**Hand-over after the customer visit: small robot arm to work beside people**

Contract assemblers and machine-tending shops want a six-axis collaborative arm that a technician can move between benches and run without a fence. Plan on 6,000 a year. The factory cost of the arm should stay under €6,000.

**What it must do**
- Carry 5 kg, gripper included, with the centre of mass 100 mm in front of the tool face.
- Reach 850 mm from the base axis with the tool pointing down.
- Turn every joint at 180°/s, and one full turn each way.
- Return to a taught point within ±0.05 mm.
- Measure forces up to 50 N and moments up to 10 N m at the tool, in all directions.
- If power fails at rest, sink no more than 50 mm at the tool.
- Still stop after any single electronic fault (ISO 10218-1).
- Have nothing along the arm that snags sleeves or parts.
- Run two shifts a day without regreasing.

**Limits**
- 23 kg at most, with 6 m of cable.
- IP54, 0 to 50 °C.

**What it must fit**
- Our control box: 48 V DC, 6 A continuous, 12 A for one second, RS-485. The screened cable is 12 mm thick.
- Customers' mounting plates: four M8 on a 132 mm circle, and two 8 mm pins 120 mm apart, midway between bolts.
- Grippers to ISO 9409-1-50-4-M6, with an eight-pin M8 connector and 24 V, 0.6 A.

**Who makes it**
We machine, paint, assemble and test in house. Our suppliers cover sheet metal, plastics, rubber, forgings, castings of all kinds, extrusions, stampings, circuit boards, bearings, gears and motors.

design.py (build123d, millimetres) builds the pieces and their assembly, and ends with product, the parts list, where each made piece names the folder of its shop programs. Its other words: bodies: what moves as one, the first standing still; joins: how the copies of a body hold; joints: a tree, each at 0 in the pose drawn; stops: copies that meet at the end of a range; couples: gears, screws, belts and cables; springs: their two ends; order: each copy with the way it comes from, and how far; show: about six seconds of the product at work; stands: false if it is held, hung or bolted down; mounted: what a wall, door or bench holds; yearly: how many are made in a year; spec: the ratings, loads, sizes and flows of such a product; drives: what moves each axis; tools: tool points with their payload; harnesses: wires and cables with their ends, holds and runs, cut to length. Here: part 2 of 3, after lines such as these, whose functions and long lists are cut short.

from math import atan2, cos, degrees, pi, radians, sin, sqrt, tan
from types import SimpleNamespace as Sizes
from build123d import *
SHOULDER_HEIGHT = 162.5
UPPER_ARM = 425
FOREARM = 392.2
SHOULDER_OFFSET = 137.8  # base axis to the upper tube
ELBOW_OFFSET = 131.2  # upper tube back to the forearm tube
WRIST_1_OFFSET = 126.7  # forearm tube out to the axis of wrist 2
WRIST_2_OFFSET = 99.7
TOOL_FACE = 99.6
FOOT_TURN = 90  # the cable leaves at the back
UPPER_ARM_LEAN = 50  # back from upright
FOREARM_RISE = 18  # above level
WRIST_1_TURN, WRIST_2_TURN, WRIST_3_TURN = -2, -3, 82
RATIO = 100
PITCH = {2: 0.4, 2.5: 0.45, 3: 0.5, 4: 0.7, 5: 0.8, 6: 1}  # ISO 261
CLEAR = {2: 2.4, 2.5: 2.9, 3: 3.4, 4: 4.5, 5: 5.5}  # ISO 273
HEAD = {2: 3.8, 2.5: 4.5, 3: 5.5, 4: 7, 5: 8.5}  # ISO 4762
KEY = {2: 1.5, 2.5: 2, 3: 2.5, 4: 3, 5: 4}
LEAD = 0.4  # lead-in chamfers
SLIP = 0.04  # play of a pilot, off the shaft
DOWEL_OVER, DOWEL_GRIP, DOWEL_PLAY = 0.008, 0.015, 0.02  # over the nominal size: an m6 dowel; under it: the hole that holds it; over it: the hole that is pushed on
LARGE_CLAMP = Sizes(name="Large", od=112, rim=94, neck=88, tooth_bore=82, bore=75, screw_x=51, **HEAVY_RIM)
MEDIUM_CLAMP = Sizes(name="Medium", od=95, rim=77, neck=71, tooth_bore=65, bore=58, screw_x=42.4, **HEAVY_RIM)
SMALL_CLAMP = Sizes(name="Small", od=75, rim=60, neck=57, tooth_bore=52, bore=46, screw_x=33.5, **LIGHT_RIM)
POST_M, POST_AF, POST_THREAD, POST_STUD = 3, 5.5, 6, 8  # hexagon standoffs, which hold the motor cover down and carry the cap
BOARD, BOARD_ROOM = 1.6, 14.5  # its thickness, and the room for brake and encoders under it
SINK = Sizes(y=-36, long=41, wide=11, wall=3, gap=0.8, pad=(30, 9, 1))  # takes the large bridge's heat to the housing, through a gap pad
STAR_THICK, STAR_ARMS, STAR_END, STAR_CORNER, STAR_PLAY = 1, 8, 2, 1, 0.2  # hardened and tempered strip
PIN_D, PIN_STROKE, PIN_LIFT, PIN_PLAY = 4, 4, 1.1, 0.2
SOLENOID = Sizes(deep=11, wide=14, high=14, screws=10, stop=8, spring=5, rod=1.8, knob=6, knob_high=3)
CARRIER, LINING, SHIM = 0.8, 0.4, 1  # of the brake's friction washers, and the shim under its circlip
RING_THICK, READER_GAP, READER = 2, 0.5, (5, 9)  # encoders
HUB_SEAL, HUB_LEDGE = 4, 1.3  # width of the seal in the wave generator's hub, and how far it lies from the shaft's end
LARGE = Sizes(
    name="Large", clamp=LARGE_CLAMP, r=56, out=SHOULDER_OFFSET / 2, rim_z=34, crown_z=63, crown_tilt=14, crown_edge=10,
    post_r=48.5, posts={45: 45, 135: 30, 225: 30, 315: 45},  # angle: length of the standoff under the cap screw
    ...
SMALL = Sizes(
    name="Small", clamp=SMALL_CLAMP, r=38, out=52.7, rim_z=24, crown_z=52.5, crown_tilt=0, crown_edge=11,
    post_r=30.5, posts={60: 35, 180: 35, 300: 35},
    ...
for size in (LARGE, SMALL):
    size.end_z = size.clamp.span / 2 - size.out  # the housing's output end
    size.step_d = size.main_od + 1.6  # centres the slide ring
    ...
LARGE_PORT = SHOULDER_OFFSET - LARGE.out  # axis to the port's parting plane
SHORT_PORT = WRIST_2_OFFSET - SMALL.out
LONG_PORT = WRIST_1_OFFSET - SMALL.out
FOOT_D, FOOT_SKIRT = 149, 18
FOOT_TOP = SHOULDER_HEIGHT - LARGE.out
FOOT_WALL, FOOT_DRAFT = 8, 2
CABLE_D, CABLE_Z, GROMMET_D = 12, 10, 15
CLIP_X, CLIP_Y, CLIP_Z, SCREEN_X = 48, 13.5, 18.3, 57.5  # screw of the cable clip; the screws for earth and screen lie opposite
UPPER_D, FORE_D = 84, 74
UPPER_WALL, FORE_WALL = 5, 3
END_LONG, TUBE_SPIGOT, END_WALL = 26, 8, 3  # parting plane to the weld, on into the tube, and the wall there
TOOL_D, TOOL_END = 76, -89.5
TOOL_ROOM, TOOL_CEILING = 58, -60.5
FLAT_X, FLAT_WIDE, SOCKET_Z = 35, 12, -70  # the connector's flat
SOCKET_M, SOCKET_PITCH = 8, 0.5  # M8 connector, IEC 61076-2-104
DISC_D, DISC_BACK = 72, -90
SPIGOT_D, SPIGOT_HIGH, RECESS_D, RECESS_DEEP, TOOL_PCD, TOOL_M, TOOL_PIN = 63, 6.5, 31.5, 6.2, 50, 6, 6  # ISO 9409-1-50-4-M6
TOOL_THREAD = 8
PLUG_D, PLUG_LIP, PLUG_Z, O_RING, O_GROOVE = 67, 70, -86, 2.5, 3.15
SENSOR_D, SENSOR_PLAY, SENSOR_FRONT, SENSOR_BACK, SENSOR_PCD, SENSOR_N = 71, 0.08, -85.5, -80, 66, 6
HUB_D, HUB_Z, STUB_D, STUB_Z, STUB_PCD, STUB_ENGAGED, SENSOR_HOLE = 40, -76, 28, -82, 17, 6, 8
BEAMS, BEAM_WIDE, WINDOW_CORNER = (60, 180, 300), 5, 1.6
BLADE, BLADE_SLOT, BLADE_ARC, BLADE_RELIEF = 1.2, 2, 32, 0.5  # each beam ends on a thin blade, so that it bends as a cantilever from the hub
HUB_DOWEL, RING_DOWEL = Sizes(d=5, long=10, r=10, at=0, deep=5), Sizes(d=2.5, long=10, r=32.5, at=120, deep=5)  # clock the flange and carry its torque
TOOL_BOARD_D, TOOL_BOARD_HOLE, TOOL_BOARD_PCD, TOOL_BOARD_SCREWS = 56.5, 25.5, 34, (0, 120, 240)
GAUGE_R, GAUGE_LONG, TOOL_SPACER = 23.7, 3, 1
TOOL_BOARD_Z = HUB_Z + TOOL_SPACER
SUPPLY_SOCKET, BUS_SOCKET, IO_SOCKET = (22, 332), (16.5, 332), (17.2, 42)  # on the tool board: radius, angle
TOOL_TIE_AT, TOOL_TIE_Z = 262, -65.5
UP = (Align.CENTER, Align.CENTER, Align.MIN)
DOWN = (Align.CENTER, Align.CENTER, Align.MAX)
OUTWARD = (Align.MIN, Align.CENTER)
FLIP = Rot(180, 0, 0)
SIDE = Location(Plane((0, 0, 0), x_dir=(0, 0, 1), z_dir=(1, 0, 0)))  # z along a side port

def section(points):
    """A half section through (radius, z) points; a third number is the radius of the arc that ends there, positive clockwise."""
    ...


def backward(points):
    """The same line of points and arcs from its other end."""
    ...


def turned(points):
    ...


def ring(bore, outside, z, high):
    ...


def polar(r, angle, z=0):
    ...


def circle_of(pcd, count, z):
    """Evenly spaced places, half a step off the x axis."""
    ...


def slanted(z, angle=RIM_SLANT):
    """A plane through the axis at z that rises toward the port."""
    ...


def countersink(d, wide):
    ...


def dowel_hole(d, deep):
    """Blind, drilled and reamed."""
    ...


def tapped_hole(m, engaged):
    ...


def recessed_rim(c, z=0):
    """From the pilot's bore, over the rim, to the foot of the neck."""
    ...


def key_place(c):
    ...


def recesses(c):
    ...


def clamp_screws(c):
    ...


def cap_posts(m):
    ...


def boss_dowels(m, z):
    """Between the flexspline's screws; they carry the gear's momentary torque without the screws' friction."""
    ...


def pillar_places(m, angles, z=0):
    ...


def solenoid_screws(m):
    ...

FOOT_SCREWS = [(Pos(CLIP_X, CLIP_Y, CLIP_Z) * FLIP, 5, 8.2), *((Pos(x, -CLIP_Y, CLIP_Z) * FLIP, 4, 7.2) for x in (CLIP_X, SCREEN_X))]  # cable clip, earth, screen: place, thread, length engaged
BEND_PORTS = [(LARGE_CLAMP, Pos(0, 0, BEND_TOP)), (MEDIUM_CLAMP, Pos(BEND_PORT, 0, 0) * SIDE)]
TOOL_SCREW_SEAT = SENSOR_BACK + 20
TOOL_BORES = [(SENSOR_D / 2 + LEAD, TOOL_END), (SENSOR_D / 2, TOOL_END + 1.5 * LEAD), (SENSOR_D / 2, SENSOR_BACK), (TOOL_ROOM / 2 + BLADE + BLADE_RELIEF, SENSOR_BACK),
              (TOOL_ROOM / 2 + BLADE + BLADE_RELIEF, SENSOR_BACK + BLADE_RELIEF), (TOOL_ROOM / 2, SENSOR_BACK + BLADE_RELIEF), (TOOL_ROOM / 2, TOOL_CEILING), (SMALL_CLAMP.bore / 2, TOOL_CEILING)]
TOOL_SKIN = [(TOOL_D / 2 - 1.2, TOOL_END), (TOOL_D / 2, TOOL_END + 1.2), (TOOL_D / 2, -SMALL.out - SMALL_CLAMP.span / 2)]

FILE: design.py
def make_tool_body():
    with BuildPart() as part:
        revolve(section(recessed_rim(SMALL_CLAMP, -SMALL.out) + backward(TOOL_SKIN) + TOOL_BORES), Axis.Z)
        with Locations((0, 0, -SMALL.out)):
            add(recesses(SMALL_CLAMP), mode=Mode.SUBTRACT)
        with Locations(*circle_of(SENSOR_PCD, SENSOR_N, TOOL_SCREW_SEAT)):
            Cylinder(CLEAR[2.5] / 2, TOOL_SCREW_SEAT - SENSOR_BACK, align=DOWN, mode=Mode.SUBTRACT)
            Cylinder(2.5, 10, align=UP, mode=Mode.SUBTRACT)
        with Locations(polar(RING_DOWEL.r, RING_DOWEL.at, SENSOR_BACK) * FLIP):
            add(dowel_hole(RING_DOWEL.d - DOWEL_GRIP, RING_DOWEL.deep), mode=Mode.SUBTRACT)
        with Locations((FLAT_X, 0, SOCKET_Z)):
            Box(10, TOOL_D, FLAT_WIDE, align=(*OUTWARD, Align.CENTER), mode=Mode.SUBTRACT)
            Cylinder(SOCKET_M / 2, 20, rotation=(0, 90, 0), mode=Mode.SUBTRACT)
    return part.part


SENSOR_SOCKET = [(STUB_D / 2 + LEAD, SENSOR_FRONT), (STUB_D / 2, SENSOR_FRONT + LEAD), (STUB_D / 2, STUB_Z), (SENSOR_HOLE / 2, STUB_Z)]
SENSOR_R = (SENSOR_D - SENSOR_PLAY) / 2
SENSOR_RIM = [(SENSOR_R - LEAD, SENSOR_BACK), (SENSOR_R, SENSOR_BACK - LEAD), (SENSOR_R, SENSOR_FRONT)]
BLADE_SLOT_R = TOOL_ROOM / 2 + BLADE + BLADE_SLOT / 2


def sensor_windows(corner=WINDOW_CORNER):
    with BuildSketch() as sketch:
        Circle(TOOL_ROOM / 2)
        Circle(HUB_D / 2 + 0.5, mode=Mode.SUBTRACT)
        with Locations(*[Rot(0, 0, angle) for angle in BEAMS]):
            Rectangle(SENSOR_D, BEAM_WIDE, align=OUTWARD, mode=Mode.SUBTRACT)
        fillet([v for v in sketch.vertices() if abs(v.Y) > 0.1], corner)
    return sketch.sketch


def make_sensor_body():
    """One piece: a ring, a hub, and three beams on blades. 5 kg along the axis strain the gauges by 40 millionths; 28 N m across it stress a beam to 230 MPa."""
    with BuildLine() as behind_blade:
        CenterArc((0, 0), BLADE_SLOT_R, -BLADE_ARC / 2, BLADE_ARC)
    with BuildPart() as part:
        revolve(section([*SENSOR_SOCKET, (SENSOR_HOLE / 2, HUB_Z), (HUB_D / 2, HUB_Z), (HUB_D / 2, SENSOR_BACK), *SENSOR_RIM]), Axis.Z)
        extrude(sensor_windows(), -TOOL_FACE, dir=(0, 0, 1), mode=Mode.SUBTRACT)
        with BuildSketch(Plane.XY.offset(SENSOR_FRONT)):
            with Locations(*[Rot(0, 0, angle) for angle in BEAMS]):
                SlotArc(behind_blade.edge(), BLADE_SLOT)
        extrude(amount=SENSOR_BACK - SENSOR_FRONT, mode=Mode.SUBTRACT)
        for pin in (HUB_DOWEL, RING_DOWEL):
            with Locations(polar(pin.r, pin.at, HUB_Z)):
                Hole((pin.d + DOWEL_PLAY) / 2)
        with Locations(*circle_of(SENSOR_PCD, SENSOR_N, HUB_Z), *[polar(TOOL_BOARD_PCD / 2, angle, HUB_Z) for angle in TOOL_BOARD_SCREWS]):
            Hole(2.5 / 2)
        with Locations(*circle_of(STUB_PCD, 4, HUB_Z)):
            Hole(CLEAR[4] / 2)
    return part.part


FLANGE_FACE = [(SPIGOT_D / 2 - 0.5, -TOOL_FACE), (SPIGOT_D / 2, 0.5 - TOOL_FACE), (SPIGOT_D / 2, SPIGOT_HIGH - TOOL_FACE), (DISC_D / 2 - 1, SPIGOT_HIGH - TOOL_FACE), (DISC_D / 2, SPIGOT_HIGH + 1 - TOOL_FACE), (DISC_D / 2, DISC_BACK)]
FLANGE_REAR = [((STUB_D - SLIP) / 2 - LEAD, STUB_Z), ((STUB_D - SLIP) / 2, STUB_Z - LEAD), ((STUB_D - SLIP) / 2, PLUG_Z), (PLUG_LIP / 2 - 0.2, PLUG_Z), (PLUG_LIP / 2, PLUG_Z - 0.3), (PLUG_LIP / 2, DISC_BACK)]
FLANGE_RECESS = [(RECESS_D / 2 + 0.5, -TOOL_FACE), (RECESS_D / 2, 0.5 - TOOL_FACE), (RECESS_D / 2, RECESS_DEEP - TOOL_FACE), (0, RECESS_DEEP - TOOL_FACE)]


def make_tool_flange():
    """ISO 9409-1-50-4-M6."""
    with BuildPart() as part:
        revolve(section(FLANGE_FACE + backward(FLANGE_REAR) + [(0, STUB_Z)] + backward(FLANGE_RECESS)), Axis.Z)
        add(ring(PLUG_D, DISC_D, DISC_BACK, O_GROOVE), mode=Mode.SUBTRACT)  # ISO 3601-2
        with Locations(*[at * FLIP for at in circle_of(TOOL_PCD, 4, -TOOL_FACE)]):
            add(tapped_hole(TOOL_M, TOOL_THREAD - 2), mode=Mode.SUBTRACT)
            add(countersink(TOOL_M, LEAD), mode=Mode.SUBTRACT)
        with Locations(Pos(TOOL_PCD / 2, 0, -TOOL_FACE) * FLIP):
            add(dowel_hole(TOOL_PIN, RECESS_DEEP), mode=Mode.SUBTRACT)
            add(countersink(TOOL_PIN, LEAD), mode=Mode.SUBTRACT)
        with Locations(polar(HUB_DOWEL.r, HUB_DOWEL.at, STUB_Z)):
            add(dowel_hole(HUB_DOWEL.d - DOWEL_GRIP, HUB_DOWEL.deep), mode=Mode.SUBTRACT)
        with Locations(*circle_of(STUB_PCD, 4, STUB_Z)):
            add(tapped_hole(4, STUB_ENGAGED), mode=Mode.SUBTRACT)
    return part.part


def make_tool_board():
    with BuildPart() as part:
        with BuildSketch():
            Circle(TOOL_BOARD_D / 2)
            Circle(TOOL_BOARD_HOLE / 2, mode=Mode.SUBTRACT)
            with Locations(*[polar(TOOL_BOARD_PCD / 2, angle) for angle in TOOL_BOARD_SCREWS]):
                Circle(2.7 / 2, mode=Mode.SUBTRACT)
        extrude(amount=BOARD)
    return part.part


# Screws, stators, ball bearings, seals, circlips and gear splines have catalogue sizes.
# Main bearings, the bores of rotors, the wave generators' hubs, the holes in the flexsplines' bosses, friction washers, wave springs, solenoids, encoders, wire grommets and the dust cap are their makers' variants to order.
def cap_screw(m, long):
    """ISO 4762."""
    with BuildPart() as part:
        revolve(section([(0, -long), (0.38 * m, -long), (m / 2, 0.12 * m - long), (m / 2, 0), (HEAD[m] / 2, 0), (HEAD[m] / 2, 0.9 * m), (HEAD[m] / 2 - 0.1 * m, m), (0, m)]), Axis.Z)
        with BuildSketch(Plane.XY.offset(m)):
            RegularPolygon(KEY[m] / 2, 6, major_radius=False)
        extrude(amount=-0.55 * m, mode=Mode.SUBTRACT)
    return part.part


def button_screw(long):
    """ISO 7380 M3."""
    with BuildPart() as part:
        revolve(section([(0, -long), (1.15, -long), (1.5, 0.35 - long), (1.5, 0), (2.85, 0), (2.85, 0.25), (1.2, 1.65, -2.5), (0, 1.65)]), Axis.Z)
        with BuildSketch(Plane.XY.offset(1.65)):
            RegularPolygon(1, 6, major_radius=False)
        extrude(amount=-1.1, mode=Mode.SUBTRACT)
    return part.part


def dowel(d, long):
    """ISO 8734."""
    r = (d + DOWEL_OVER) / 2
    return turned([(0, 0), (r - 0.15, 0), (r, 0.5), (r, long - 0.5), (r - 0.15, long), (0, long)])


def key_pin(c):
    """ISO 8752."""
    with BuildPart() as part:
        add(dowel(c.key_d, c.key_long))
        Cylinder(0.3 * c.key_d, c.key_long, align=UP, mode=Mode.SUBTRACT)
        Box(c.key_d, 0.2, c.key_long, align=(Align.MAX, Align.CENTER, Align.MIN), mode=Mode.SUBTRACT)
    return part.part


def standoff(long):
    with BuildPart() as part:
        with BuildSketch():
            RegularPolygon(POST_AF / 2, 6, major_radius=False, rotation=30)
        extrude(amount=long)
        Cylinder(POST_M / 2, POST_STUD, align=DOWN)
        chamfer(part.edges().group_by(Axis.Z)[0], 0.3)
        with Locations((0, 0, long)):
            Cylinder(POST_M / 2, POST_THREAD, align=DOWN, mode=Mode.SUBTRACT)
    return part.part


def circular_spline(m):
    with BuildPart() as part:
        add(ring(m.pitch_d + 0.1, m.spline_od, m.spline_z - m.spline_w, m.spline_w))
        chamfer(part.edges().filter_by(GeomType.CIRCLE).group_by(SortBy.RADIUS)[-1], 0.6)
        with Locations(*circle_of(m.spline_pcd, m.spline_n, m.spline_z)):
            Hole(CLEAR[m.spline_m] / 2)
    return part.part


def flexspline(m):
    r, t, low, boss = m.pitch_d / 2 - 0.15, m.cup_wall, m.boss_z, m.boss_d / 2
    bore = m.tube_od / 2
    with BuildPart() as part:
        revolve(section([(bore, low), (boss, low), (boss, low + 1), (r - 2, low + 1), (r, low + 3, -2), (r, m.spline_z), (r - t, m.spline_z), (r - t, low + 3), (r - 2, low + 1 + t, 2 - t),
                         (boss, low + 1 + t), (boss, low + m.boss_t), (bore, low + m.boss_t)]), Axis.Z)
        with Locations(*circle_of(m.boss_pcd, m.boss_n, low + m.boss_t)):
            Hole(CLEAR[m.boss_m] / 2)
        with Locations(*boss_dowels(m, low + m.boss_t)):
            Hole(m.dowel_d / 2)
    return part.part


def wave_generator(m):
    """Cam, thin ball bearing, and a hub for the seal on the cable tube; its ellipse of a few tenths is drawn round."""
    ball, race, low = 0.08 * m.pitch_d, 0.41 * m.pitch_d, m.spline_z - m.spline_w
    with BuildPart() as part:
        add(ring(m.cam_seat, m.pitch_d - 2 * m.cup_wall - 0.4, low, m.spline_w - 0.3))
        add(ring(2 * race - 0.8 * ball, 2 * race + 0.8 * ball, low + m.spline_w / 2, m.spline_w), mode=Mode.SUBTRACT)
        with Locations(*circle_of(2 * race, 23, low + m.spline_w / 2)):
            Sphere(ball / 2)
        cam, ledge, seal, hub = m.cam_seat / 2, m.tube_od / 2 + 1, m.hub_seal / 2, m.hub_seal / 2 + 3
        revolve(section([(cam, low), (cam, low - 0.3), (ledge, low - 0.3), (ledge, low - HUB_LEDGE), (seal, low - HUB_LEDGE), (seal, m.hub_seal_z + 2 * LEAD), (seal + LEAD, m.hub_seal_z),
                         (hub, m.hub_seal_z), (hub, low)]), Axis.Z)
    return part.part


def main_outer_ring(m):
    r, v, mid, out = m.main_pitch / 2 + 0.25, m.roller / sqrt(2), m.main_z + m.main_w / 2, m.main_od / 2
    with BuildPart() as part:
        revolve(section([(r, m.main_z), (out, m.main_z), (out, m.main_top - 0.6), (out - 0.6, m.main_top), (r, m.main_top), (r, mid + v), (r + v, mid), (r, mid - v)]), Axis.Z)
        with Locations(*circle_of(m.outer_pcd, m.main_n, m.main_top)):
            Hole(CLEAR[m.main_m] / 2)
    return part.part


def main_inner_ring(m):
    r, v, mid, bore = m.main_pitch / 2, m.roller / sqrt(2), m.main_z + m.main_w / 2, m.main_id / 2
    with BuildPart() as part:  # the row of crossed rollers is the ridge on this ring
        revolve(section([(bore + 0.6, m.main_z), (r - 0.25, m.main_z), (r - 0.25, mid - v), (r, mid - v), (r + v, mid), (r, mid + v), (r - 0.25, mid + v), (r - 0.25, m.main_top), (bore, m.main_top), (bore, m.main_z + 0.6)]), Axis.Z)
        with Locations(*circle_of(m.inner_pcd, m.main_n, m.main_top)):
            Hole(m.main_m / 2)
    return part.part


def stator_stack(m):
    with BuildPart() as part:
        add(ring(m.gap_d, m.stator_od, m.stack_z, m.stack))
        with Locations(*circle_of(m.gap_d, 18, m.stack_z)):
            Box(2.4, 1.2, m.stack, align=UP, mode=Mode.SUBTRACT)  # slot mouths
    return part.part


def stator_windings(m):
    outer, inner = m.stator_od - 2 * m.coil_rim, m.gap_d + 2.6
    with BuildPart() as part:
        for z in (m.stack_z - m.coil, m.stack_z + m.stack):
            add(ring(inner, outer, z, m.coil))
        ends = part.edges().filter_by(GeomType.CIRCLE).group_by(Axis.Z)
        chamfer(ends[0] + ends[-1], 0.3 * m.coil)
        for z in (m.stack_z - m.coil, m.stack_z + m.stack + m.coil):
            with Locations(*circle_of((outer + inner) / 2, 18, z)):
                Box(outer - inner, 0.9, 1.5 * m.coil, mode=Mode.SUBTRACT)  # between the coils
    return part.part


def rotor(m):
    outer = m.gap_d - 1.2
    with BuildPart() as part:
        add(ring(m.rotor_bore, outer, m.stack_z - 2, m.stack + 4))
        with Locations(*circle_of(outer, 20, m.stack_z - 2)):
            Box(0.55 * (outer - m.rotor_bore), 0.5, m.stack + 4, align=UP, mode=Mode.SUBTRACT)  # between the magnets
    return part.part


def ball_inner_ring(m):
    r, mid = m.journal / 2, m.ball_w / 2
    return turned([(r, 0.3), (r + 0.3, 0), (r + 1.45, 0), (r + 1.45, mid - 1.15), (r + 1.45, mid + 1.15, 1.4), (r + 1.45, m.ball_w), (r + 0.3, m.ball_w), (r, m.ball_w - 0.3)])


def ball_outer_ring(m):
    """With its shields; the row of balls is the ridge inside."""
    r, shield, out, mid = m.journal / 2 + 1.5, m.ball_od / 2 - 1.45, m.ball_od / 2, m.ball_w / 2
    return turned([(r, 0.3), (shield, 0.3), (shield, 0), (out - 0.3, 0), (out, 0.3), (out, m.ball_w - 0.3), (out - 0.3, m.ball_w), (shield, m.ball_w), (shield, m.ball_w - 0.3), (r, m.ball_w - 0.3),
                   (r, mid + 1.17), (r, mid - 1.17, -1.4)])


def shaft_seal(bore, outside, w):
    r, out = bore / 2, outside / 2 + 0.1  # its rubber rim is sold oversize
    return turned([(out - 0.9, 0), (out - 0.4, 0), (out, 0.5), (out, w), (r + 0.6, w), (r, 1), (r, 0.5), (r + 0.7, 0.5), (r + 1.2, w - 0.9), (out - 0.9, w - 0.9)])


def friction_washer(m):
    """A steel carrier that the shaft's flats drive, with a lining toward the star."""
    with BuildPart() as part:
        Cylinder(m.washer_od / 2, CARRIER, align=UP)
        with BuildSketch():
            Circle((m.brake_seat + 0.1) / 2)
            Rectangle(m.ring_seat + 0.1, m.washer_od, mode=Mode.INTERSECT)
        extrude(amount=CARRIER, mode=Mode.SUBTRACT)
        add(ring(m.brake_seat + 0.5, m.washer_od - 0.3, CARRIER, LINING))
    return part.part


def wave_washer(m):
    middle = (m.wave_h - m.wave_t) / 2
    rise = middle + 0.15  # a little into the washers that it presses; its free height is wave_free
    edges = [Edge.make_spline([(d / 2 * cos(a), d / 2 * sin(a), middle + rise * cos(m.waves * a)) for a in (radians(7.5 * k) for k in range(48))], periodic=True) for d in (m.brake_seat + 0.3, m.washer_od)]
    with BuildPart() as part:
        extrude(Face.make_surface_from_curves(*edges), amount=m.wave_t, dir=(0, 0, 1))
    return part.part


def circlip(m):
    """DIN 471."""
    inner, gap = m.clip_d / 2, m.clip_lug - 0.2
    with BuildPart() as part:
        with BuildSketch():
            with Locations((0, 0.2 * m.clip_b)):
                Circle(inner + 0.8 * m.clip_b)
            Rectangle(3 * gap, 2 * inner, align=(Align.CENTER, Align.MAX))
            Circle(inner + m.clip_lug, mode=Mode.INTERSECT)
            Circle(inner, mode=Mode.SUBTRACT)
            Rectangle(gap, 2 * inner, align=(Align.CENTER, Align.MAX), mode=Mode.SUBTRACT)
            with Locations(*[(x, -sqrt((inner + m.clip_lug / 2) ** 2 - gap**2)) for x in (-gap, gap)]):
                Circle(0.9, mode=Mode.SUBTRACT)  # for the pliers
        extrude(amount=m.clip_t)
    return part.part


def encoder_reader(high):
    with BuildPart() as part:
        Box(*READER, high, align=DOWN)
    return part.part


def make_thermal_pad():
    with BuildPart() as part:
        Box(*SINK.pad, align=UP)
    return part.part


def make_solenoid():
    with BuildPart() as part:
        Box(SOLENOID.deep, SOLENOID.wide, SOLENOID.high, align=UP)
        fillet(part.edges().filter_by(Axis.Z), 1.5)
        Cylinder(PIN_D / 2 + 0.05, SOLENOID.stop, align=UP, mode=Mode.SUBTRACT)
        Cylinder(1.5, SOLENOID.stop + SOLENOID.spring, align=UP, mode=Mode.SUBTRACT)
        Cylinder(SOLENOID.rod / 2 + 0.1, SOLENOID.high, align=UP, mode=Mode.SUBTRACT)
        with GridLocations(0, SOLENOID.screws, 1, 2):
            Cylinder(1, 6, align=UP, mode=Mode.SUBTRACT)
    return part.part


def make_brake_pin():
    """The solenoid's plunger. Its rod runs through to a knob, which ends the stroke, keeps the pin captive, and frees the brake by hand."""
    long, rod, knob = LARGE.board_top + SOLENOID.stop - LARGE.pin_z, SOLENOID.rod / 2, SOLENOID.knob / 2
    neck = long + SOLENOID.high - SOLENOID.stop + PIN_STROKE
    top = neck + SOLENOID.knob_high
    return turned([(0, 0), (PIN_D / 2 - LEAD, 0), (PIN_D / 2, LEAD), (PIN_D / 2, long), (rod, long), (rod, neck), (2 * rod, neck), (2 * rod, top - 1.2), (knob, top - 1.2), (knob, top), (0, top)])


def wire_holes(m):
    """Place across the wire grommet and bore, for the supply pair and the bus pair."""
    return [(side * (d / 2 + 0.4), d) for side, d in zip((1, -1), m.wire_holes)]


def wire_grommet(m):
    """Grips both pairs on the joint's axis, clear of the board's edge and the tube's mouth. It is slit to each hole, and drawn shut."""
    r = m.window / 2
    with BuildPart() as part:
        revolve(section([(0, -1.2), (r - 0.4, -1.2), (r + 0.5, -0.3), (r + 0.5, 0), (r + 0.1, 0), (r + 0.1, BOARD), (r + 1, BOARD), (r + 1, BOARD + 1), (r, BOARD + 2, -1), (0, BOARD + 2)]), Axis.Z)
        for x, d in wire_holes(m):
            with Locations((x, 0, BOARD + 2)):
                Hole(d / 2)
    return part.part


P_CLIP = Sizes(wide=12, thick=0.8, liner=1.5, bend=1.5, hole=5.3, end=19.5, run=5.9, arc=289)


def make_clip_band():
    p = P_CLIP
    r, b = CABLE_D / 2 + p.liner + p.thick / 2, p.bend + p.thick / 2
    centre, leg = r + p.thick / 2, 1.5 * p.thick + 0.2
    reach = sqrt((r + b) ** 2 - (centre - leg - b) ** 2)
    meet = (reach * r / (r + b), centre - (centre - leg - b) * r / (r + b))
    with BuildPart() as part:
        with BuildLine(Plane.XZ) as path:
            Line((p.end, p.thick / 2), (0, p.thick / 2))
            ThreePointArc((0, p.thick / 2), (0, centre + r), meet)
            RadiusArc(meet, (reach, leg), -b)
            Line((reach, leg), (p.end, leg))
        with BuildSketch(Plane((p.end, 0, p.thick / 2), x_dir=(0, 1, 0), z_dir=(-1, 0, 0))):
            Rectangle(p.wide, p.thick)
        sweep(path=path.line)
        with Locations((CLIP_Y, 0)):
            Cylinder(p.hole / 2, 10, mode=Mode.SUBTRACT)
        fillet(part.edges().filter_by(Axis.Z).group_by(Axis.X)[-1], 0.4 * p.wide)
    return part.part


def make_clip_liner():
    p = P_CLIP
    with BuildPart() as part:
        with BuildSketch(Plane.YZ) as channel:  # grips the band's edges
            with Locations((0, p.liner / 2)):
                Rectangle(p.wide + 2.4, p.liner + 2 * p.thick)
            with Locations((0, p.thick / 2)):
                Rectangle(p.wide + 0.1, p.thick + 0.1, mode=Mode.SUBTRACT)
            with Locations((0, -0.5)):
                Rectangle(p.wide - 4, 1.2, mode=Mode.SUBTRACT)
        extrude(amount=p.run)
        revolve(channel.sketch, Axis((0, 0, CABLE_D / 2 + p.liner + p.thick), (0, 1, 0)), p.arc)
        split(bisect_by=Plane.XY)
    return part.part


TIE_MOUNT = Sizes(long=12, wide=9.5, base=1.5, high=4, bridge=4.5, slot=3.2)


def tie_mount(r, turn):
    t = TIE_MOUNT
    with BuildPart() as part:
        Box(t.long, t.wide, t.base, align=UP)
        Box(t.long - 4, t.bridge, t.high, align=UP)
        with Locations((0, 0, t.base)):
            Box(t.slot, t.wide, t.high - t.base - 1, align=UP, mode=Mode.SUBTRACT)
        with Locations((0, 0, r)):
            Cylinder(r, 2 * t.long, rotation=turn, mode=Mode.INTERSECT)  # its foam pad takes the curve of the bore
    return part.part


def make_tie_mount(): return tie_mount(FORE_D / 2 - FORE_WALL - END_WALL, (0, -90, 0))
def make_tool_tie_mount(): return tie_mount(TOOL_ROOM / 2, (90, 0, 0))


def make_grommet():
    r, seat = CABLE_D / 2, GROMMET_D / 2 + 0.3  # squeezed by a sixth between cable and hole
    return turned([(r, -0.5), (seat, -0.5), (seat, -FOOT_WALL - 1.5), (seat + 1, -FOOT_WALL - 1.5), (seat + 1, -FOOT_WALL - 3), (r, -FOOT_WALL - 3)])


def make_tool_connector():
    r, back = SOCKET_M / 2, TOOL_ROOM / 2 - FLAT_X
    with BuildPart() as part:
        revolve(section([(0, back), (r, back), (r, 0), (r + 1, 0), (r + 1, 1.5), (r, 1.5), (r, 8), (r - 1.1, 8), (r - 1.1, 2), (0, 2)]), Axis.Z)
        with Locations((0, 0, 2), *circle_of(3.8, 7, 2)):
            Cylinder(0.3, 5, align=UP)
    return part.part


def make_dust_cap():
    """Its skirt slopes down to just off the tool body, so that sleeves slide over it."""
    r, rim, low = SOCKET_M / 2, 10, TOOL_D / 2 - FLAT_X + 0.2
    return turned([(r, 1.5), (r + 1, 1.5), (r + 1, 7.4), (rim - 1, low), (rim, low), (rim, low + 0.6), (r + 0.6, 10), (0, 10), (0, 8.8), (r, 8.8)])


def make_o_ring():
    with BuildPart() as part:
        Torus((PLUG_D + O_RING) / 2, O_RING / 2)
    return part.part


def make_strain_gauge():
    """A foil saddle at the beam's root, with a silicon grid at the upper and lower edge of each flank; grids that lie diagonally make a half bridge."""
    deep = SENSOR_BACK - SENSOR_FRONT - 0.2
    with BuildPart() as part:
        with Locations((0, 0, -deep)):
            Box(GAUGE_LONG, BEAM_WIDE + 0.6, deep + 0.3, align=UP)
            Box(GAUGE_LONG, BEAM_WIDE, deep, align=UP, mode=Mode.SUBTRACT)
        Box(5, 0.4, TOOL_BOARD_Z - SENSOR_BACK, align=UP)  # its ribbon, up to the board
    return part.part


# ================================================================ where everything stands
FOOT = Rot(0, 0, FOOT_TURN)
BASE = Pos(0, 0, SHOULDER_HEIGHT) * Rot(0, 0, -90)
SHOULDER = BASE * Pos(SHOULDER_OFFSET, 0, 0) * SIDE * Rot(0, 0, UPPER_ARM_LEAN)
ELBOW = SHOULDER * Pos(UPPER_ARM, 0, 0) * Rot(0, 0, 180)
BEND = ELBOW * Pos(0, 0, -ELBOW_OFFSET) * Rot(0, 0, 90 - UPPER_ARM_LEAN + FOREARM_RISE)
WRIST_1 = BEND * Pos(FOREARM, 0, 0) * Rot(0, 180, 0)
WRIST_2 = WRIST_1 * Pos(0, 0, -WRIST_1_OFFSET) * Rot(0, 0, FOREARM_RISE - 90 + WRIST_1_TURN) * SIDE
WRIST_3 = WRIST_2 * Pos(0, 0, -WRIST_2_OFFSET) * Rot(0, 0, WRIST_2_TURN - 90) * SIDE
TOOL = WRIST_3 * Rot(0, 0, WRIST_3_TURN)

# At the joint, in N m: rated (the gear's largest average torque), peak, and the gear's rating at 2000 rpm.
LARGE.rated, LARGE.peak, LARGE.gear_rated = 108, 150, 67
SMALL.rated, SMALL.peak, SMALL.gear_rated = 14, 28, 10  # the high-torque gear of this size
# At the motor: the torque that its frame bears without end in N m, and its winding's N m for each A. At 3000 rpm these windings give 38 and 33 V peak between lines, of the 48.
# The drive limits the current to what the joint's rated and peak torque take: 9.6 and 13.3 A in the large joints, 1.4 and 2.9 A in the small.
GEAR_EFFICIENCY = 0.75
LARGE.torque, LARGE.per_amp = 2.4, 0.15
SMALL.torque, SMALL.per_amp = 0.25, 0.13
# The brake slips between two dry linings, friction 0.3 to 0.45: at 135 to 203 and 24 to 37 N m at the joint, above the held load (108, 14) and under the gears' momentary limits (284, 70).
LINING_FRICTION, LARGE.spring, SMALL.spring = 0.38, 150, 45
for size in (LARGE, SMALL):
    size.peak_amps = round(size.peak / RATIO / GEAR_EFFICIENCY / size.per_amp, 1)
    size.slip = round(LINING_FRICTION * size.spring * (size.brake_seat + size.washer_od) / 2000, 1)
SPEED = 180
RANGE = [-360, 360]  # counted from this pose, not from the controller's zero; the elbow can use about 160 each way from straight, then the wrist meets the base; the controllers stop it at 140, and on a flat bench the shoulder at 90 from upright

places, bodies = {}, {"foot": []}
joins, joints, couples, drives, stops, springs, order, last = [], [], [], [], [], [], [], []


def point(at, x=0, y=0, z=0):
    return [round(v, 4) for v in (at * Pos(x, y, z)).position]


def way(at, x=0, y=0, z=0):
    return [round(v, 7) for v in ((at * Pos(x, y, z)).position - at.position).normalized()]


def put(name, body, *where):
    """Places copies of a piece on a body, and gives their names."""
    first = len(places.setdefault(name, [])) + 1
    places[name] += where
    names = [f"{name}-{first + k}" for k in range(len(where))]
    bodies.setdefault(body, []).extend(names)
    return names


def step(names, side=None, travel=150):
    return {"put": names, "from": side, "travel": travel} if side else {"put": names}


def port_of(at, port):
    return at * Pos(port, 0, 0) * SIDE


def key_step(c, at, body, recessed):
    """Drives the spring pin into the recessed flange whose parting plane is at "at"."""
    pin = put(f"Key pin {c.key_d} mm", body, at * key_place(c))
    joins.append([*pin, *recessed, "press"])
    return step(pin, way(at, z=1), 15)

def module(name, m, at, port, case, output, mate, turns_case=False):
    """One joint module: its housing stands at "at" on the body "case" with its side port at "port", its output flange meshes at "mate" on the body "output"."""
    shaft_body, star_body, pin_body, out_at = f"{name} rotor", f"{name} brake star", f"{name} brake pin", mate * Pos(0, 0, m.out)
    top, bottom, middle = way(at, z=1), way(at, z=-1), Location()

    def fixed(piece, *where): return put(piece.format(m.name), case, *[at * p for p in where or [middle]])
    def slow(piece, *where): return put(piece.format(m.name), output, *[out_at * p for p in where or [middle]])
    def fast(piece, *where): return put(piece.format(m.name), shaft_body, *[at * p for p in where or [middle]])
    def high(z): return Pos(0, 0, z)
    def from_below(where): return [p * FLIP for p in where]

    case_part = fixed("Long small housing" if at is WRIST_2 else "{} housing")
    seal, stack, windings, cover = fixed("{} shaft seal", high(m.seal_z)), fixed("{} stator"), fixed("{} stator windings"), fixed("{} motor cover")
    spline = fixed("{} circular spline")
    spline_screws = fixed("{} spline screw, thread lock", *from_below(circle_of(m.spline_pcd, m.spline_n, m.spline_z - m.spline_w)))
    shaft, magnets, generator = fast("{} motor shaft"), fast("{} rotor"), fast("{} wave generator")
    inner_rings = fast("{} motor bearing inner ring", high(m.front_z), high(m.rear_z))
    outer_rings = fixed("{} motor bearing outer ring", high(m.front_z), high(m.rear_z))
    main_outer, main_inner = fixed("{} main bearing outer ring"), slow("{} main bearing inner ring")
    outer_screws = fixed("{} bearing screw, thread lock", *from_below(circle_of(m.outer_pcd, m.main_n, m.main_z)))
    flange, cup, tube = slow("{} output flange"), slow("{} flexspline"), slow("{} cable tube")
    inner_screws = slow("{} flange screw, thread lock", *from_below(circle_of(m.inner_pcd, m.main_n, m.flange_z)))
    cup_screws = slow("{} flexspline screw, thread lock", *circle_of(m.boss_pcd, m.boss_n, m.boss_z + m.boss_t))
    dowels, hub_seal = slow("{} flexspline dowel", *boss_dowels(m, m.boss_z - m.dowel_long / 2)), fast("{} tube seal", high(m.hub_seal_z))
    star = put(f"{m.name} brake star", star_body, at * polar(0, m.brake_at + 180 / STAR_ARMS, m.star_z))
    washers = fast("{} brake friction washer", high(m.brake_z), high(m.wave_z) * FLIP)
    wave, shim, clip = fast("{} brake wave spring", high(m.wave_z)), fast("{} brake shim", high(m.clip_z - SHIM)), fast("{} brake circlip", high(m.clip_z))
    motor_ring, output_ring = fast("{} motor encoder ring", high(m.motor_ring_z)), slow("{} output encoder ring", high(m.output_ring_z))
    readers = fixed("{} motor encoder reader", polar((m.motor_ring - READER[0]) / 2, m.motor_reader, m.board_z))
    # Two output readers face each other: their mean is free of any sideways shift between ring and board, from runout or from the main bearing's tilt.
    readers += fixed("{} output encoder reader", *[polar((m.output_ring - READER[0]) / 2, angle, m.board_z) for angle in m.output_readers])
    posts = [post for angle, long in m.posts.items() for post in fixed(f"Cap standoff {long} mm", polar(m.post_r, angle, m.ear_z))]
    board, board_screws = fixed("{} drive board", high(m.board_z)), fixed("Drive board screw, thread lock", *pillar_places(m, m.pillars, m.board_top))
    pads = fixed("Thermal pad", Pos(0, SINK.y, m.board_z - SINK.pad[2])) if m is LARGE else []
    grip = fixed("{} wire grommet", high(m.board_z))
    brake = at * polar(m.pin_r, m.brake_at)
    solenoid, pin = put("Brake solenoid", case, brake * high(m.board_top)), put("Brake pin", pin_body, brake * high(m.pin_z))
    spring = put("Brake pin spring", case, brake * high(m.board_top + SOLENOID.stop))
    coil_screws = fixed("Solenoid screw, thread lock", *from_below([high(m.board_z) * p for p in solenoid_screws(m)]))
    slide_ring = slow("{} slide ring", high(m.end_z))
    seal_ring, lid = fixed("{} gasket", slanted(m.rim_z).location), fixed("{} cap")
    lid_screws = fixed("{} cap screw", *[p * high(m.cap_floor) for p in cap_posts(m)])

    joins.extend([*a, *b, kind] for a, b, kind in [
        (stack, case_part, "glue"), (seal, case_part, "press"), (magnets, shaft, "glue"), (generator, shaft, "press"), (inner_rings[:1], shaft, "press"), (inner_rings[1:], shaft, "press"),
        (outer_rings[:1], case_part, "glue"), (tube, flange, "press"), (hub_seal, generator, "press"), (motor_ring, shaft, "glue"), (output_ring, tube, "glue"), (grip, board, "press")])
    joins.extend([one, *other, kind] for several, other, kind in [(readers, board, "solder"), (dowels, flange, "press"), (dowels, cup, "press"), (pads, cover, "glue")] for one in several)
    on, moves = (output, case) if turns_case else (case, output)
    joints.extend([{"name": name, "type": "hinge", "on": on, "moves": moves, "at": point(at), "axis": top, "range": RANGE},
                   {"name": shaft_body, "type": "hinge", "on": case, "moves": shaft_body, "at": point(at), "axis": top},
                   {"name": star_body, "type": "hinge", "on": shaft_body, "moves": star_body, "at": point(at, z=m.star_z), "axis": top, "holds_by": washers[1:] + star},  # slips before the gear is overloaded
                   {"name": pin_body, "type": "slide", "on": case, "moves": pin_body, "at": point(brake, z=m.board_top), "axis": bottom, "range": [0, PIN_STROKE]}])  # lifted under power, as drawn
    stops.extend([{"joint": pin_body, "at": 0, "between": pin + solenoid}, {"joint": pin_body, "at": PIN_STROKE, "between": pin + solenoid}])
    springs.append({"copy": spring[0], "from": [case, point(brake, z=m.board_top + SOLENOID.stop + SOLENOID.spring)], "to": [pin_body, point(brake, z=m.board_top + SOLENOID.stop)]})
    couples.append({"follows": shaft_body, "drive": name, "ratio": RATIO if turns_case else -RATIO, "between": generator + cup, "unit": True})
    drives.append({"joint": name, "by": stack + magnets, "rated": m.rated, "peak": m.peak, "speed": SPEED, "brake": True})
    order.append({"group": f"{name} module", "steps": [
        step(case_part), key_step(m.clamp, port, case, case_part), step(seal, top), step(stack + windings, top), step(spline, bottom), step(spline_screws, bottom),
        {"group": f"{name} shaft", "steps": [step(shaft), step(magnets, top), step([inner_rings[0], outer_rings[0]], bottom), step([inner_rings[1], outer_rings[1]], top)]},
        step([f"@{name} shaft"], top), step(cover, top), step(posts, top), step(generator, bottom), step(hub_seal, bottom),  # a mandrel in its bore guides the shaft in against the magnets, and bears the press
        {"group": f"{name} output", "steps": [step(flange), step(main_inner + main_outer, top), step(inner_screws, bottom), step(cup, top), step(tube, top), step(dowels, top), step(cup_screws, top)]},
        step([f"@{name} output"], bottom), step(outer_screws, bottom),
        *[step(part, top) for part in (washers[:1], star, washers[1:], wave, shim, clip, motor_ring, output_ring, pads) if part],
        {"group": f"{name} board", "steps": [step(board), step(readers, bottom), step(solenoid + spring + pin, top), step(coil_screws, bottom)]},
        step([f"@{name} board"], top), step(board_screws, top), step(slide_ring, bottom)]})
    last.extend([step(grip, top, 20), step(seal_ring, top, 80), step(lid, top, 80), step(lid_screws, top, 30)])  # 0.4 N m
    return Sizes(name=name, m=m, at=at, housing=case_part[0], flange=flange[0], board=board[0], windings=windings[0], cover=cover[0], grommet=grip[0], group=f"@{name} module")


def connect(c, at, body, toothed, recessed, comes, side):
    """Meshes "comes" from that side of the parting plane at "at", and closes the clamp."""
    plain, tapped = put(f"{c.name} clamp half, plain", body, at), put(f"{c.name} clamp half, tapped", body, at * Rot(0, 0, 180))
    screws, band = put(f"{c.name} clamp screw, thread lock", body, *[at * p for p in clamp_screws(c)]), put(f"{c.name} band", body, at)
    joins.extend([[*half, other, "clamp"] for half in (plain, tapped) for other in (toothed, recessed)])
    order.extend([step([comes], way(at, z=side), 60), step(tapped, way(at, y=-1), 70), step(plain, way(at, y=1), 70), step(screws, way(at, y=1), 60)])  # M4 to 2.6 N m, M2.5 to 0.55 N m
    last.append({"put": band, "in_place": "opened"})  # a closed ring: it waits stretched on the link, and is drawn over the shut clamp


def tie_mounts(body, ends, ports, bore):
    """One in each end piece of a tube; gives the holds of the wires, and the steps."""
    holds, steps, r = {}, [], bore / 2 - END_WALL
    for side, end, at in zip(("lower", "upper"), ends, ports):
        mount = put("Tie mount", body, at * Pos(-r, 0, END_LONG) * SIDE)
        joins.append([*mount, end, "glue"])
        steps.append({"put": mount, "path": [[5 * v for v in way(at, x=1)], [50 * v for v in way(at, z=-1)]]})
        holds[f"{side} tie"] = {"tie": mount[0], "at": point(at, TIE_MOUNT.high + 2 - r, 0, END_LONG), "along": way(ports[0], z=1)}
    return holds, steps


FOOT_PORT = FOOT * Pos(0, 0, FOOT_TOP)
BASE_PORT, SHOULDER_PORT, ELBOW_PORT = (port_of(at, LARGE_PORT) for at in (BASE, SHOULDER, ELBOW))
BEND_IN, BEND_OUT = (BEND * at for _, at in BEND_PORTS)
WRIST_1_PORT, WRIST_2_PORT, WRIST_3_PORT = port_of(WRIST_1, SHORT_PORT), port_of(WRIST_2, LONG_PORT), port_of(WRIST_3, SHORT_PORT)
TOOL_PORT = TOOL * Pos(0, 0, -SMALL.out)

# Foot, with the clip and grommet of the robot cable and the earth screws.
CLIP_AT = FOOT * Pos(CLIP_X, 0, CLIP_Z) * Rot(0, 0, 90) * FLIP
foot, grommet = put("Foot", "foot", FOOT), put("Cable grommet", "foot", FOOT * Pos(FOOT_D / 2, 0, CABLE_Z) * SIDE)
earth_screws = put("Earth screw", "foot", *[FOOT * at * Pos(0, 0, 0.8) for at, _, _ in FOOT_SCREWS[1:]])
order += [step(foot), key_step(LARGE_CLAMP, FOOT_PORT, "foot", foot), step(grommet, way(FOOT, x=-1), 60), step(put("Cable clip", "foot", CLIP_AT) + put("Cable clip liner", "foot", CLIP_AT), [0, 0, -1], 40),
          step(put("Cable clip screw", "foot", FOOT * FOOT_SCREWS[0][0] * Pos(0, 0, 1.8)) + earth_screws, [0, 0, -1], 40)]
joins.append([*grommet, *foot, "press"])

base = module("base", LARGE, BASE, BASE_PORT, "base link", "foot", FOOT_PORT, turns_case=True)
connect(LARGE_CLAMP, FOOT_PORT, "foot", base.flange, foot[0], base.group, 1)
shoulder = module("shoulder", LARGE, SHOULDER, SHOULDER_PORT, "upper arm", "base link", BASE_PORT, turns_case=True)
connect(LARGE_CLAMP, BASE_PORT, "base link", shoulder.flange, base.housing, shoulder.group, 1)

# The tubes' end pieces are TIG welded on in a jig that meshes both toothed rings, then dressed flush and painted over.
upper_tube, flares = put("Upper tube", "upper arm", SHOULDER_PORT * Pos(0, 0, END_LONG)), put("Upper tube flare", "upper arm", SHOULDER_PORT, ELBOW_PORT)
joins += [[*upper_tube, flare, "weld"] for flare in flares]
upper_ties, mounting = tie_mounts("upper arm", flares, (SHOULDER_PORT, ELBOW_PORT), UPPER_D - 2 * UPPER_WALL)
order.append({"group": "upper arm tube", "steps": [step(upper_tube), step(flares[:1], way(SHOULDER_PORT, z=-1), 30), step(flares[1:], way(ELBOW_PORT, z=-1), 30), *mounting]})
connect(LARGE_CLAMP, SHOULDER_PORT, "upper arm", flares[0], shoulder.housing, "@upper arm tube", 1)
elbow = module("elbow", LARGE, ELBOW, ELBOW_PORT, "upper arm", "forearm", BEND_IN)
connect(LARGE_CLAMP, ELBOW_PORT, "upper arm", flares[1], elbow.housing, elbow.group, -1)

bend = put("Elbow bend", "forearm", BEND)
order.append({"group": "bend", "steps": [step(bend), key_step(LARGE_CLAMP, BEND_IN, "forearm", bend), key_step(MEDIUM_CLAMP, BEND_OUT, "forearm", bend)]})
connect(LARGE_CLAMP, BEND_IN, "forearm", elbow.flange, bend[0], "@bend", -1)
fore_tube = put("Forearm tube", "forearm", BEND_OUT * Pos(0, 0, END_LONG))
fore_flare, fore_end = put("Forearm flare", "forearm", BEND_OUT), put("Forearm end", "forearm", WRIST_1_PORT)
joins += [[*fore_tube, *end, "weld"] for end in (fore_flare, fore_end)]
fore_ties, mounting = tie_mounts("forearm", fore_flare + fore_end, (BEND_OUT, WRIST_1_PORT), FORE_D - 2 * FORE_WALL)
order.append({"group": "forearm tube", "steps": [step(fore_tube), step(fore_flare, way(BEND_OUT, z=-1), 30), step(fore_end, way(WRIST_1_PORT, z=-1), 30), *mounting]})
connect(MEDIUM_CLAMP, BEND_OUT, "forearm", fore_flare[0], bend[0], "@forearm tube", 1)

wrist_1 = module("wrist 1", SMALL, WRIST_1, WRIST_1_PORT, "forearm", "wrist 1 link", WRIST_2_PORT)
connect(SMALL_CLAMP, WRIST_1_PORT, "forearm", fore_end[0], wrist_1.housing, wrist_1.group, -1)
wrist_2 = module("wrist 2", SMALL, WRIST_2, WRIST_2_PORT, "wrist 1 link", "wrist 2 link", WRIST_3_PORT)
connect(SMALL_CLAMP, WRIST_2_PORT, "wrist 1 link", wrist_1.flange, wrist_2.housing, wrist_2.group, -1)
wrist_3 = module("wrist 3", SMALL, WRIST_3, WRIST_3_PORT, "wrist 2 link", "tool", TOOL_PORT)
connect(SMALL_CLAMP, WRIST_3_PORT, "wrist 2 link", wrist_2.flange, wrist_3.housing, wrist_3.group, -1)

# The tool flange hangs on the sensor's three beams; only an O-ring touches it besides.
SOCKET_AT = TOOL * Pos(FLAT_X, 0, SOCKET_Z) * SIDE
rear, front = way(TOOL, z=1), way(TOOL, z=-1)
tool_body, sensor, tool_flange = (put(name, "tool", TOOL) for name in ("Tool body", "Force sensor body", "Tool flange"))
gauges = put("Strain gauge", "tool", *[TOOL * polar(GAUGE_R, angle, SENSOR_BACK) for angle in BEAMS])
tool_board, o_ring = put("Tool board", "tool", TOOL * Pos(0, 0, TOOL_BOARD_Z)), put("Tool O-ring", "tool", TOOL * Pos(0, 0, DISC_BACK + O_GROOVE - O_RING / 2))
board_posts = [TOOL * polar(TOOL_BOARD_PCD / 2, angle, HUB_Z) for angle in TOOL_BOARD_SCREWS]
joins += [[gauge, *other, kind] for gauge in gauges for other, kind in ((sensor, "glue"), (tool_board, "solder"))]
joins += [[*o_ring, *tool_flange, "press"]]  # the O-ring is held in its groove by its own stretch
hub_dowel = put("Sensor hub dowel", "tool", TOOL * polar(HUB_DOWEL.r, HUB_DOWEL.at, STUB_Z - HUB_DOWEL.deep))
ring_dowel = put("Sensor ring dowel", "tool", TOOL * polar(RING_DOWEL.r, RING_DOWEL.at, SENSOR_BACK + RING_DOWEL.deep - RING_DOWEL.long))
TOOL_TIE = TOOL * polar(TOOL_ROOM / 2, TOOL_TIE_AT, TOOL_TIE_Z) * Rot(0, -90, 0) * Rot(0, 0, 90)
tool_tie = put("Tool tie mount", "tool", TOOL_TIE)
joins += [[*hub_dowel, *tool_flange, "press"], [*ring_dowel, *tool_body, "press"], [*tool_tie, *tool_body, "glue"]]
order.append({"group": "tool end", "steps": [
    step(tool_body), key_step(SMALL_CLAMP, TOOL_PORT, "tool", tool_body), step(ring_dowel + tool_tie, front, 40), step(put("Tool connector", "tool", SOCKET_AT), way(SOCKET_AT, z=1), 20),
    {"group": "sensor", "steps": [
        step(tool_flange), {"put": o_ring, "in_place": "opened"}, step(hub_dowel, rear, 20), step(sensor, rear, 20),  # the O-ring is stretched over the lip
        step(put("Sensor hub screw, thread lock", "tool", *[TOOL * p for p in circle_of(STUB_PCD, 4, HUB_Z)]), rear, 30), step(gauges, rear, 20),
        step(put("Tool board spacer", "tool", *board_posts), rear, 20), step(tool_board, rear, 20),
        step(put("Tool board screw, thread lock", "tool", *[p * Pos(0, 0, TOOL_SPACER + BOARD) for p in board_posts]), rear, 20)]},
    step(["@sensor"], front, 40), step(put("Sensor ring screw, thread lock", "tool", *[TOOL * p for p in circle_of(SENSOR_PCD, SENSOR_N, TOOL_SCREW_SEAT)]), rear, 40)]})
connect(SMALL_CLAMP, TOOL_PORT, "tool", wrist_3.flange, tool_body[0], "@tool end", -1)
last.append(step(put("Connector dust cap", "tool", SOCKET_AT), way(SOCKET_AT, z=1), 20))


# Supply: 48 V from the control box, 6 A without end and 12 A for a second, by the robot cable to the base board and on from board to board.
#   The box holds the electronic fuse, the brake chopper and the stop relays. A 3 A fuse on the elbow's board guards all thinner wires (3.8 A and more) and their 3 A plugs.
#   Emergency stop, category 1: the drives brake the arm, then the box takes the 48 V away, and all six brake pins fall in.
# Rails of each drive board: 12 V, 1 A (gate drivers, brake solenoid) and 3.3 V, 0.5 A (controllers, encoders, bus), both stepped down there.
#   A second controller watches encoders, currents and bus, and compares with the first. It switches the 12 V of gate drivers and brake, so that either can stop the joint.
# Rails of the tool board: 24 V, 0.6 A, fused, to the tool connector; 3.3 V for controller, bus and strain gauges.
# Each motor: three MOSFET half bridges on its joint's board, by its own three leads to J3; leads and plug are sized for the peak current.
# Each brake solenoid (low-side switch, flywheel diode, held at a third of its voltage) and the encoder readers (SPI) are soldered into that board.
# Force sensor: three gauges, by their ribbons to the tool board's six-channel converter. Bus: RS-485, a twisted pair of its own, ended on the tool board.
# Supply and bus have unlike two-pin plugs, which pass the cable tubes finished. In each joint the fine-stranded wires lie slack between the grommet and a tie, which take the twist off the crimps.
LARGE.lead, LARGE.lead_long, SMALL.lead, SMALL.lead_long = "AWG16 PTFE", 50, "AWG24 PTFE", 65
LARGE.tails = dict(shaft=(24, 43), shaft_bus=(14, 32), wrist=(17, 35), port=(24, 49), port_bus=(14, 40))  # from a plug to its first hold: height of the bow over the board, free length
SMALL.tails = dict(shaft=(15, 30), shaft_bus=(14, 30), port=(14, 36), port_bus=(13, 41))
PAIRS = {"supply": (("+48V", "red"), ("GND", "black")), "bus": (("RS485_A", "white"), ("RS485_B", "blue"))}
BUS_WIRE, BUS_AMPS = "AWG28 silicone", 0.06
TOOL_PINS = (("TOOL_AI2", "white"), ("TOOL_AI3", "brown"), ("TOOL_DI1", "green"), ("TOOL_DI0", "yellow"), ("TOOL_24V", "grey"), ("TOOL_DO1", "pink"), ("TOOL_DO0", "blue"), ("GND", "red"))


def plug(j, socket, **more):
    return {"board": j.board, "ref": f"J{list(j.m.sockets).index(socket) + 1}", "keyed": "like pins at like sockets", **more}


def shaft_side(j, longs, onward, spare=(), supply="shaft", **later):
    """Each pair goes in a bow from its socket into the grommet, then with its free length down the cable tube and onward; spare length spreads the twist of the thicker pair."""
    m, side = j.m, Sizes(ends={}, holds={}, ways=[])
    for pair, socket, (hole, _), free, slack in zip(PAIRS, (supply, "shaft_bus"), wire_holes(m), longs, (spare, ())):
        (x, y), (bow, long), end, grip = m.sockets[socket], m.tails[socket], f"{j.name} {pair}", f"{pair} grommet"
        side.ends[end] = plug(j, socket, **later)
        side.holds[grip] = {"by": j.grommet, "at": point(j.at, hole, 0, m.board_top), "along": way(j.at, z=-1), "after": j.grommet}
        side.ways.append([end, long, point(j.at, (x + hole) / 2, y / 2, m.board_top + bow), grip, free, point(j.at, hole, 0, m.hub_z + 3), *slack, *onward])
    return side


def port_side(j, onward=None, **later):
    """Each pair goes from its socket over the board's edge: onward into a tube, or to a tie round the pillar below, which is closed before the board goes on."""
    m, tie = j.m, f"{j.name} tie"
    side = Sizes(ends={}, holds={} if onward else {tie: {"tie": j.cover, "at": point(j.at, *m.tie), "along": way(j.at, z=-1)}}, ways=[])
    for pair, socket in zip(PAIRS, ("port", "port_bus")):
        (x, y), (bow, long), end = m.sockets[socket], m.tails[socket], f"{j.name} {pair}"
        edge = [point(j.at, (x + m.board_flat + 3) / 2, y, m.board_top + bow), point(j.at, m.board_flat + 3, (y + 2 * m.tie[1]) / 3, m.board_top)]
        side.ends[end] = plug(j, socket, **later or {"after": f"@{j.name} board"})
        side.ways.append([end, onward[0], *edge, point(j.at, m.r - 3, 4, 7), onward[1]] if onward else [end, long, *edge, tie])
    return side


def sag(j):
    """Under the axis of the side port."""
    return [point(j.at, j.m.r - 1, 0, -j.m.clamp.bore / 7)]


def up_to_the_tie(j):
    return [point(j.at, j.m.r - 3, 0.6 * j.m.tie[1], 3), f"{j.name} tie"]


def pair_runs(side):
    return [side.ways[0], {"via": side.ways[1], "cover": "twisted"}]


def link(name, after, first, second, size, amps, ties=None, fused=False):
    """From board to board; along the tubes the two pairs are tied together."""
    wires = [[net, f"{a}.{pin}", f"{b}.{pin}", f"{wire} {colour}", current]
             for pair, a, b, wire, current in zip(PAIRS.values(), first.ends, second.ends, (size, BUS_WIRE), (amps, BUS_AMPS)) for pin, (net, colour) in enumerate(pair, 1)]
    if fused:
        wires[0][0] = "+48V_WRIST>+48V"
    return {"name": name, "after": after, "ends": first.ends | second.ends, "holds": first.holds | second.holds | (ties or {}),
            "runs": pair_runs(first) + pair_runs(second) + ([{"via": ["lower tie", 245, "upper tie"], "cover": "ties"}] if ties else []), "wires": wires}


def motor_leads(j):
    m, (x, y) = j.m, j.m.sockets["motor"]
    z, lane = m.stack_z + m.stack + m.coil - 0.5, m.board_flat + 4
    bow = [] if m is LARGE else [point(j.at, (x + lane) / 2, 0.8 * y, m.board_top + 17), point(j.at, lane, 0.6 * y, m.board_top + 7)]  # the large plug lies on its side
    return {"name": f"{j.name.capitalize()} motor leads", "after": j.windings,
            "ends": {"motor": {"on": j.windings, "by": "lead", "at": point(j.at, m.stator_od / 2 - m.coil_rim - 0.7, 0, z), "out": way(j.at, x=1), "row": way(j.at, y=1), "pitch": 2},
                     "drive": {"board": j.board, "ref": "J3", "after": f"@{j.name} board"}},
            "runs": [["drive", m.lead_long, *bow, point(j.at, lane, 0.7 * y, m.board_z - 2), point(j.at, m.sleeve_r + 3, -2, z + 3), "motor"]],
            "wires": [[f"MOTOR_{phase}", f"drive.{pin}", f"motor.{pin}", f"{m.lead} {colour}", m.peak_amps] for pin, (phase, colour) in enumerate(zip("UVW", ("yellow", "green", "blue")), 1)]}


inward = way(FOOT, x=-1)
base_side = shaft_side(base, (260, 225), [point(FOOT, z=65), point(FOOT, 8, 0, 30), "cores"])
tool_side = Sizes(ends={"tool supply": {"board": tool_board[0], "ref": "J1"}, "tool bus": {"board": tool_board[0], "ref": "J3"}},
                  holds={"tool tie": {"tie": tool_tie[0], "at": point(TOOL_TIE, z=TIE_MOUNT.high + 1.6), "along": way(TOOL_TIE, x=1), "after": "@sensor"}},
                  ways=[[f"tool {pair}", 33, point(TOOL * polar(r - 2, angle - 20, -59)), "tool tie"] for pair, (r, angle) in zip(PAIRS, (SUPPLY_SOCKET, BUS_SOCKET))])
CORES = [("+48V", "red", 6), ("GND", "black", 6), ("RS485_A", "white 0.14 mm2", BUS_AMPS), ("RS485_B", "blue 0.14 mm2", BUS_AMPS), ("PE", "green-yellow", 0), ("SCREEN", "grey 0.5 mm2", 0)]
harnesses = [
    {"name": "Robot cable", "after": base.group,
     "ends": {"box": {"by": "open", "at": [205, 15, CABLE_D / 2], "out": [-0.6, 0.8, 0]}, "cores": {"by": "strip", "at": point(FOOT, CLIP_X - 14, 0, CABLE_Z), "along": inward}, **base_side.ends,
              **{end: {"on": screw, "by": "ring M4", "at": point(FOOT * at), "out": out, "row": [0, 0, -1]}
                 for end, screw, (at, _, _), out in zip(("earth", "screen"), earth_screws, FOOT_SCREWS[1:], (inward, way(FOOT, -1, -2)))}},
     "holds": {"clip": {"by": "Cable clip liner-1", "at": point(FOOT, CLIP_X, 0, CABLE_Z), "along": inward}, **base_side.holds},
     "runs": [["box", 310, [130, 105, CABLE_Z], [60, 130, CABLE_Z], point(FOOT, FOOT_D / 2 + 8, 0, CABLE_Z), "clip", 14, "cores"], *pair_runs(base_side),
              ["cores", 51, point(FOOT, 15, -9, 14), "earth"], ["cores", 85, point(FOOT, 20, -14, 7), point(FOOT, 40, -32, 13), "screen"]],
     "cables": [{"kind": "3x1.0 screened robot cable with a screened twisted pair and drain wire", "d": CABLE_D, "from": "box", "to": "cores",
                 "cores": [[net, str(pin), str(pin), colour, amps] for pin, (net, colour, amps) in enumerate(CORES, 1)]}],
     "wires": [[net, f"cores.{pin}", to, wire, amps] for pin, ((net, _, amps), (to, wire)) in enumerate(zip(CORES, (
         ("base supply.1", "1.0 mm2 flex red"), ("base supply.2", "1.0 mm2 flex black"), ("base bus.1", "0.14 mm2 flex white"), ("base bus.2", "0.14 mm2 flex blue"),
         ("earth.1", "1.0 mm2 flex green-yellow"), ("screen.1", "0.5 mm2 flex grey"))), 1)]},
    link("Shoulder harness", base.cover, port_side(base), shaft_side(shoulder, (188, 162), up_to_the_tie(base), sag(base), after=shoulder.group), "AWG20 silicone", 5),
    link("Upper arm harness", "Tie mount-2", port_side(shoulder, [135, "lower tie"], after="@upper arm tube"), port_side(elbow, [135, "upper tie"], after=elbow.group), "AWG20 silicone", 3.5, upper_ties),
    link("Forearm harness", "Tie mount-4", shaft_side(elbow, (265, 265), [point(BEND, 18, 0, 0), point(BEND_OUT, -20), "lower tie"], supply="wrist", after="@forearm tube"),
         port_side(wrist_1, [112, "upper tie"], after=wrist_1.group), "AWG22 silicone", 2.5, fore_ties, fused=True),
    link("Wrist 1 harness", wrist_2.cover, shaft_side(wrist_1, (157, 150), up_to_the_tie(wrist_2), after=wrist_2.group), port_side(wrist_2), "AWG24 silicone", 2),
    link("Wrist 2 harness", wrist_3.cover, shaft_side(wrist_2, (134, 126), up_to_the_tie(wrist_3), sag(wrist_3), after=wrist_3.group), port_side(wrist_3), "AWG24 silicone", 1.2),
    link("Tool harness", tool_board[0], shaft_side(wrist_3, (140, 132), [point(TOOL * polar(12, TOOL_TIE_AT - 70, TOOL_TIE_Z)), "tool tie"], after="@tool end"), tool_side, "AWG24 silicone", 0.5),
    {"name": "Tool connector leads", "after": "@sensor",
     "ends": {"board": {"board": tool_board[0], "ref": "J2", "fitted_in_place": True},
              "socket": {"on": "Tool connector-1", "by": "lead", "at": point(TOOL, TOOL_ROOM / 2, 0, SOCKET_Z), "out": way(TOOL, x=-1), "row": way(TOOL, y=1), "pitch": 0.8}},
     "runs": [["socket", 42, point(TOOL, 19, 0, -67), point(TOOL, 13, 3, -60), point(TOOL * polar(*IO_SOCKET, -59)), "board"]],
     "wires": [[net, f"socket.{pin}", f"board.{pin}", f"AWG28 PTFE {colour}", 0.6 if pin > 4 else 0.01] for pin, (net, colour) in enumerate(TOOL_PINS, 1)]},
    *[motor_leads(j) for j in (base, shoulder, elbow, wrist_1, wrist_2, wrist_3)]]


# ================================================================ parts list
GREY, WHITE, BLUE = "#7f7b7e paint", "#ece9e4 paint", "#a4c3e4 plastic"
CAST, DIE_CAST, WROUGHT = "aluminium A356", "aluminium A380", "aluminium 6061-T6"


def made(name, material, finish):
    return {name: {"folder": name.lower().replace(",", "").replace(" ", "_"), "material": material, "finish": finish}}


def bought(name, sold_as, material, finish, grams, **more):
    return {name: {"bought": sold_as, "material": material, "finish": finish, "grams": grams, **more}}


def screw(name, m, long, standard="ISO4762"):
    return {name: {"bought": f"{standard} M{m}x{long}"}}


def thread(male, d, at, start, end, pitch=None):
    return {"male": male, "d": d, "pitch": pitch or PITCH[d], "from": point(at, z=start), "to": point(at, z=end)}
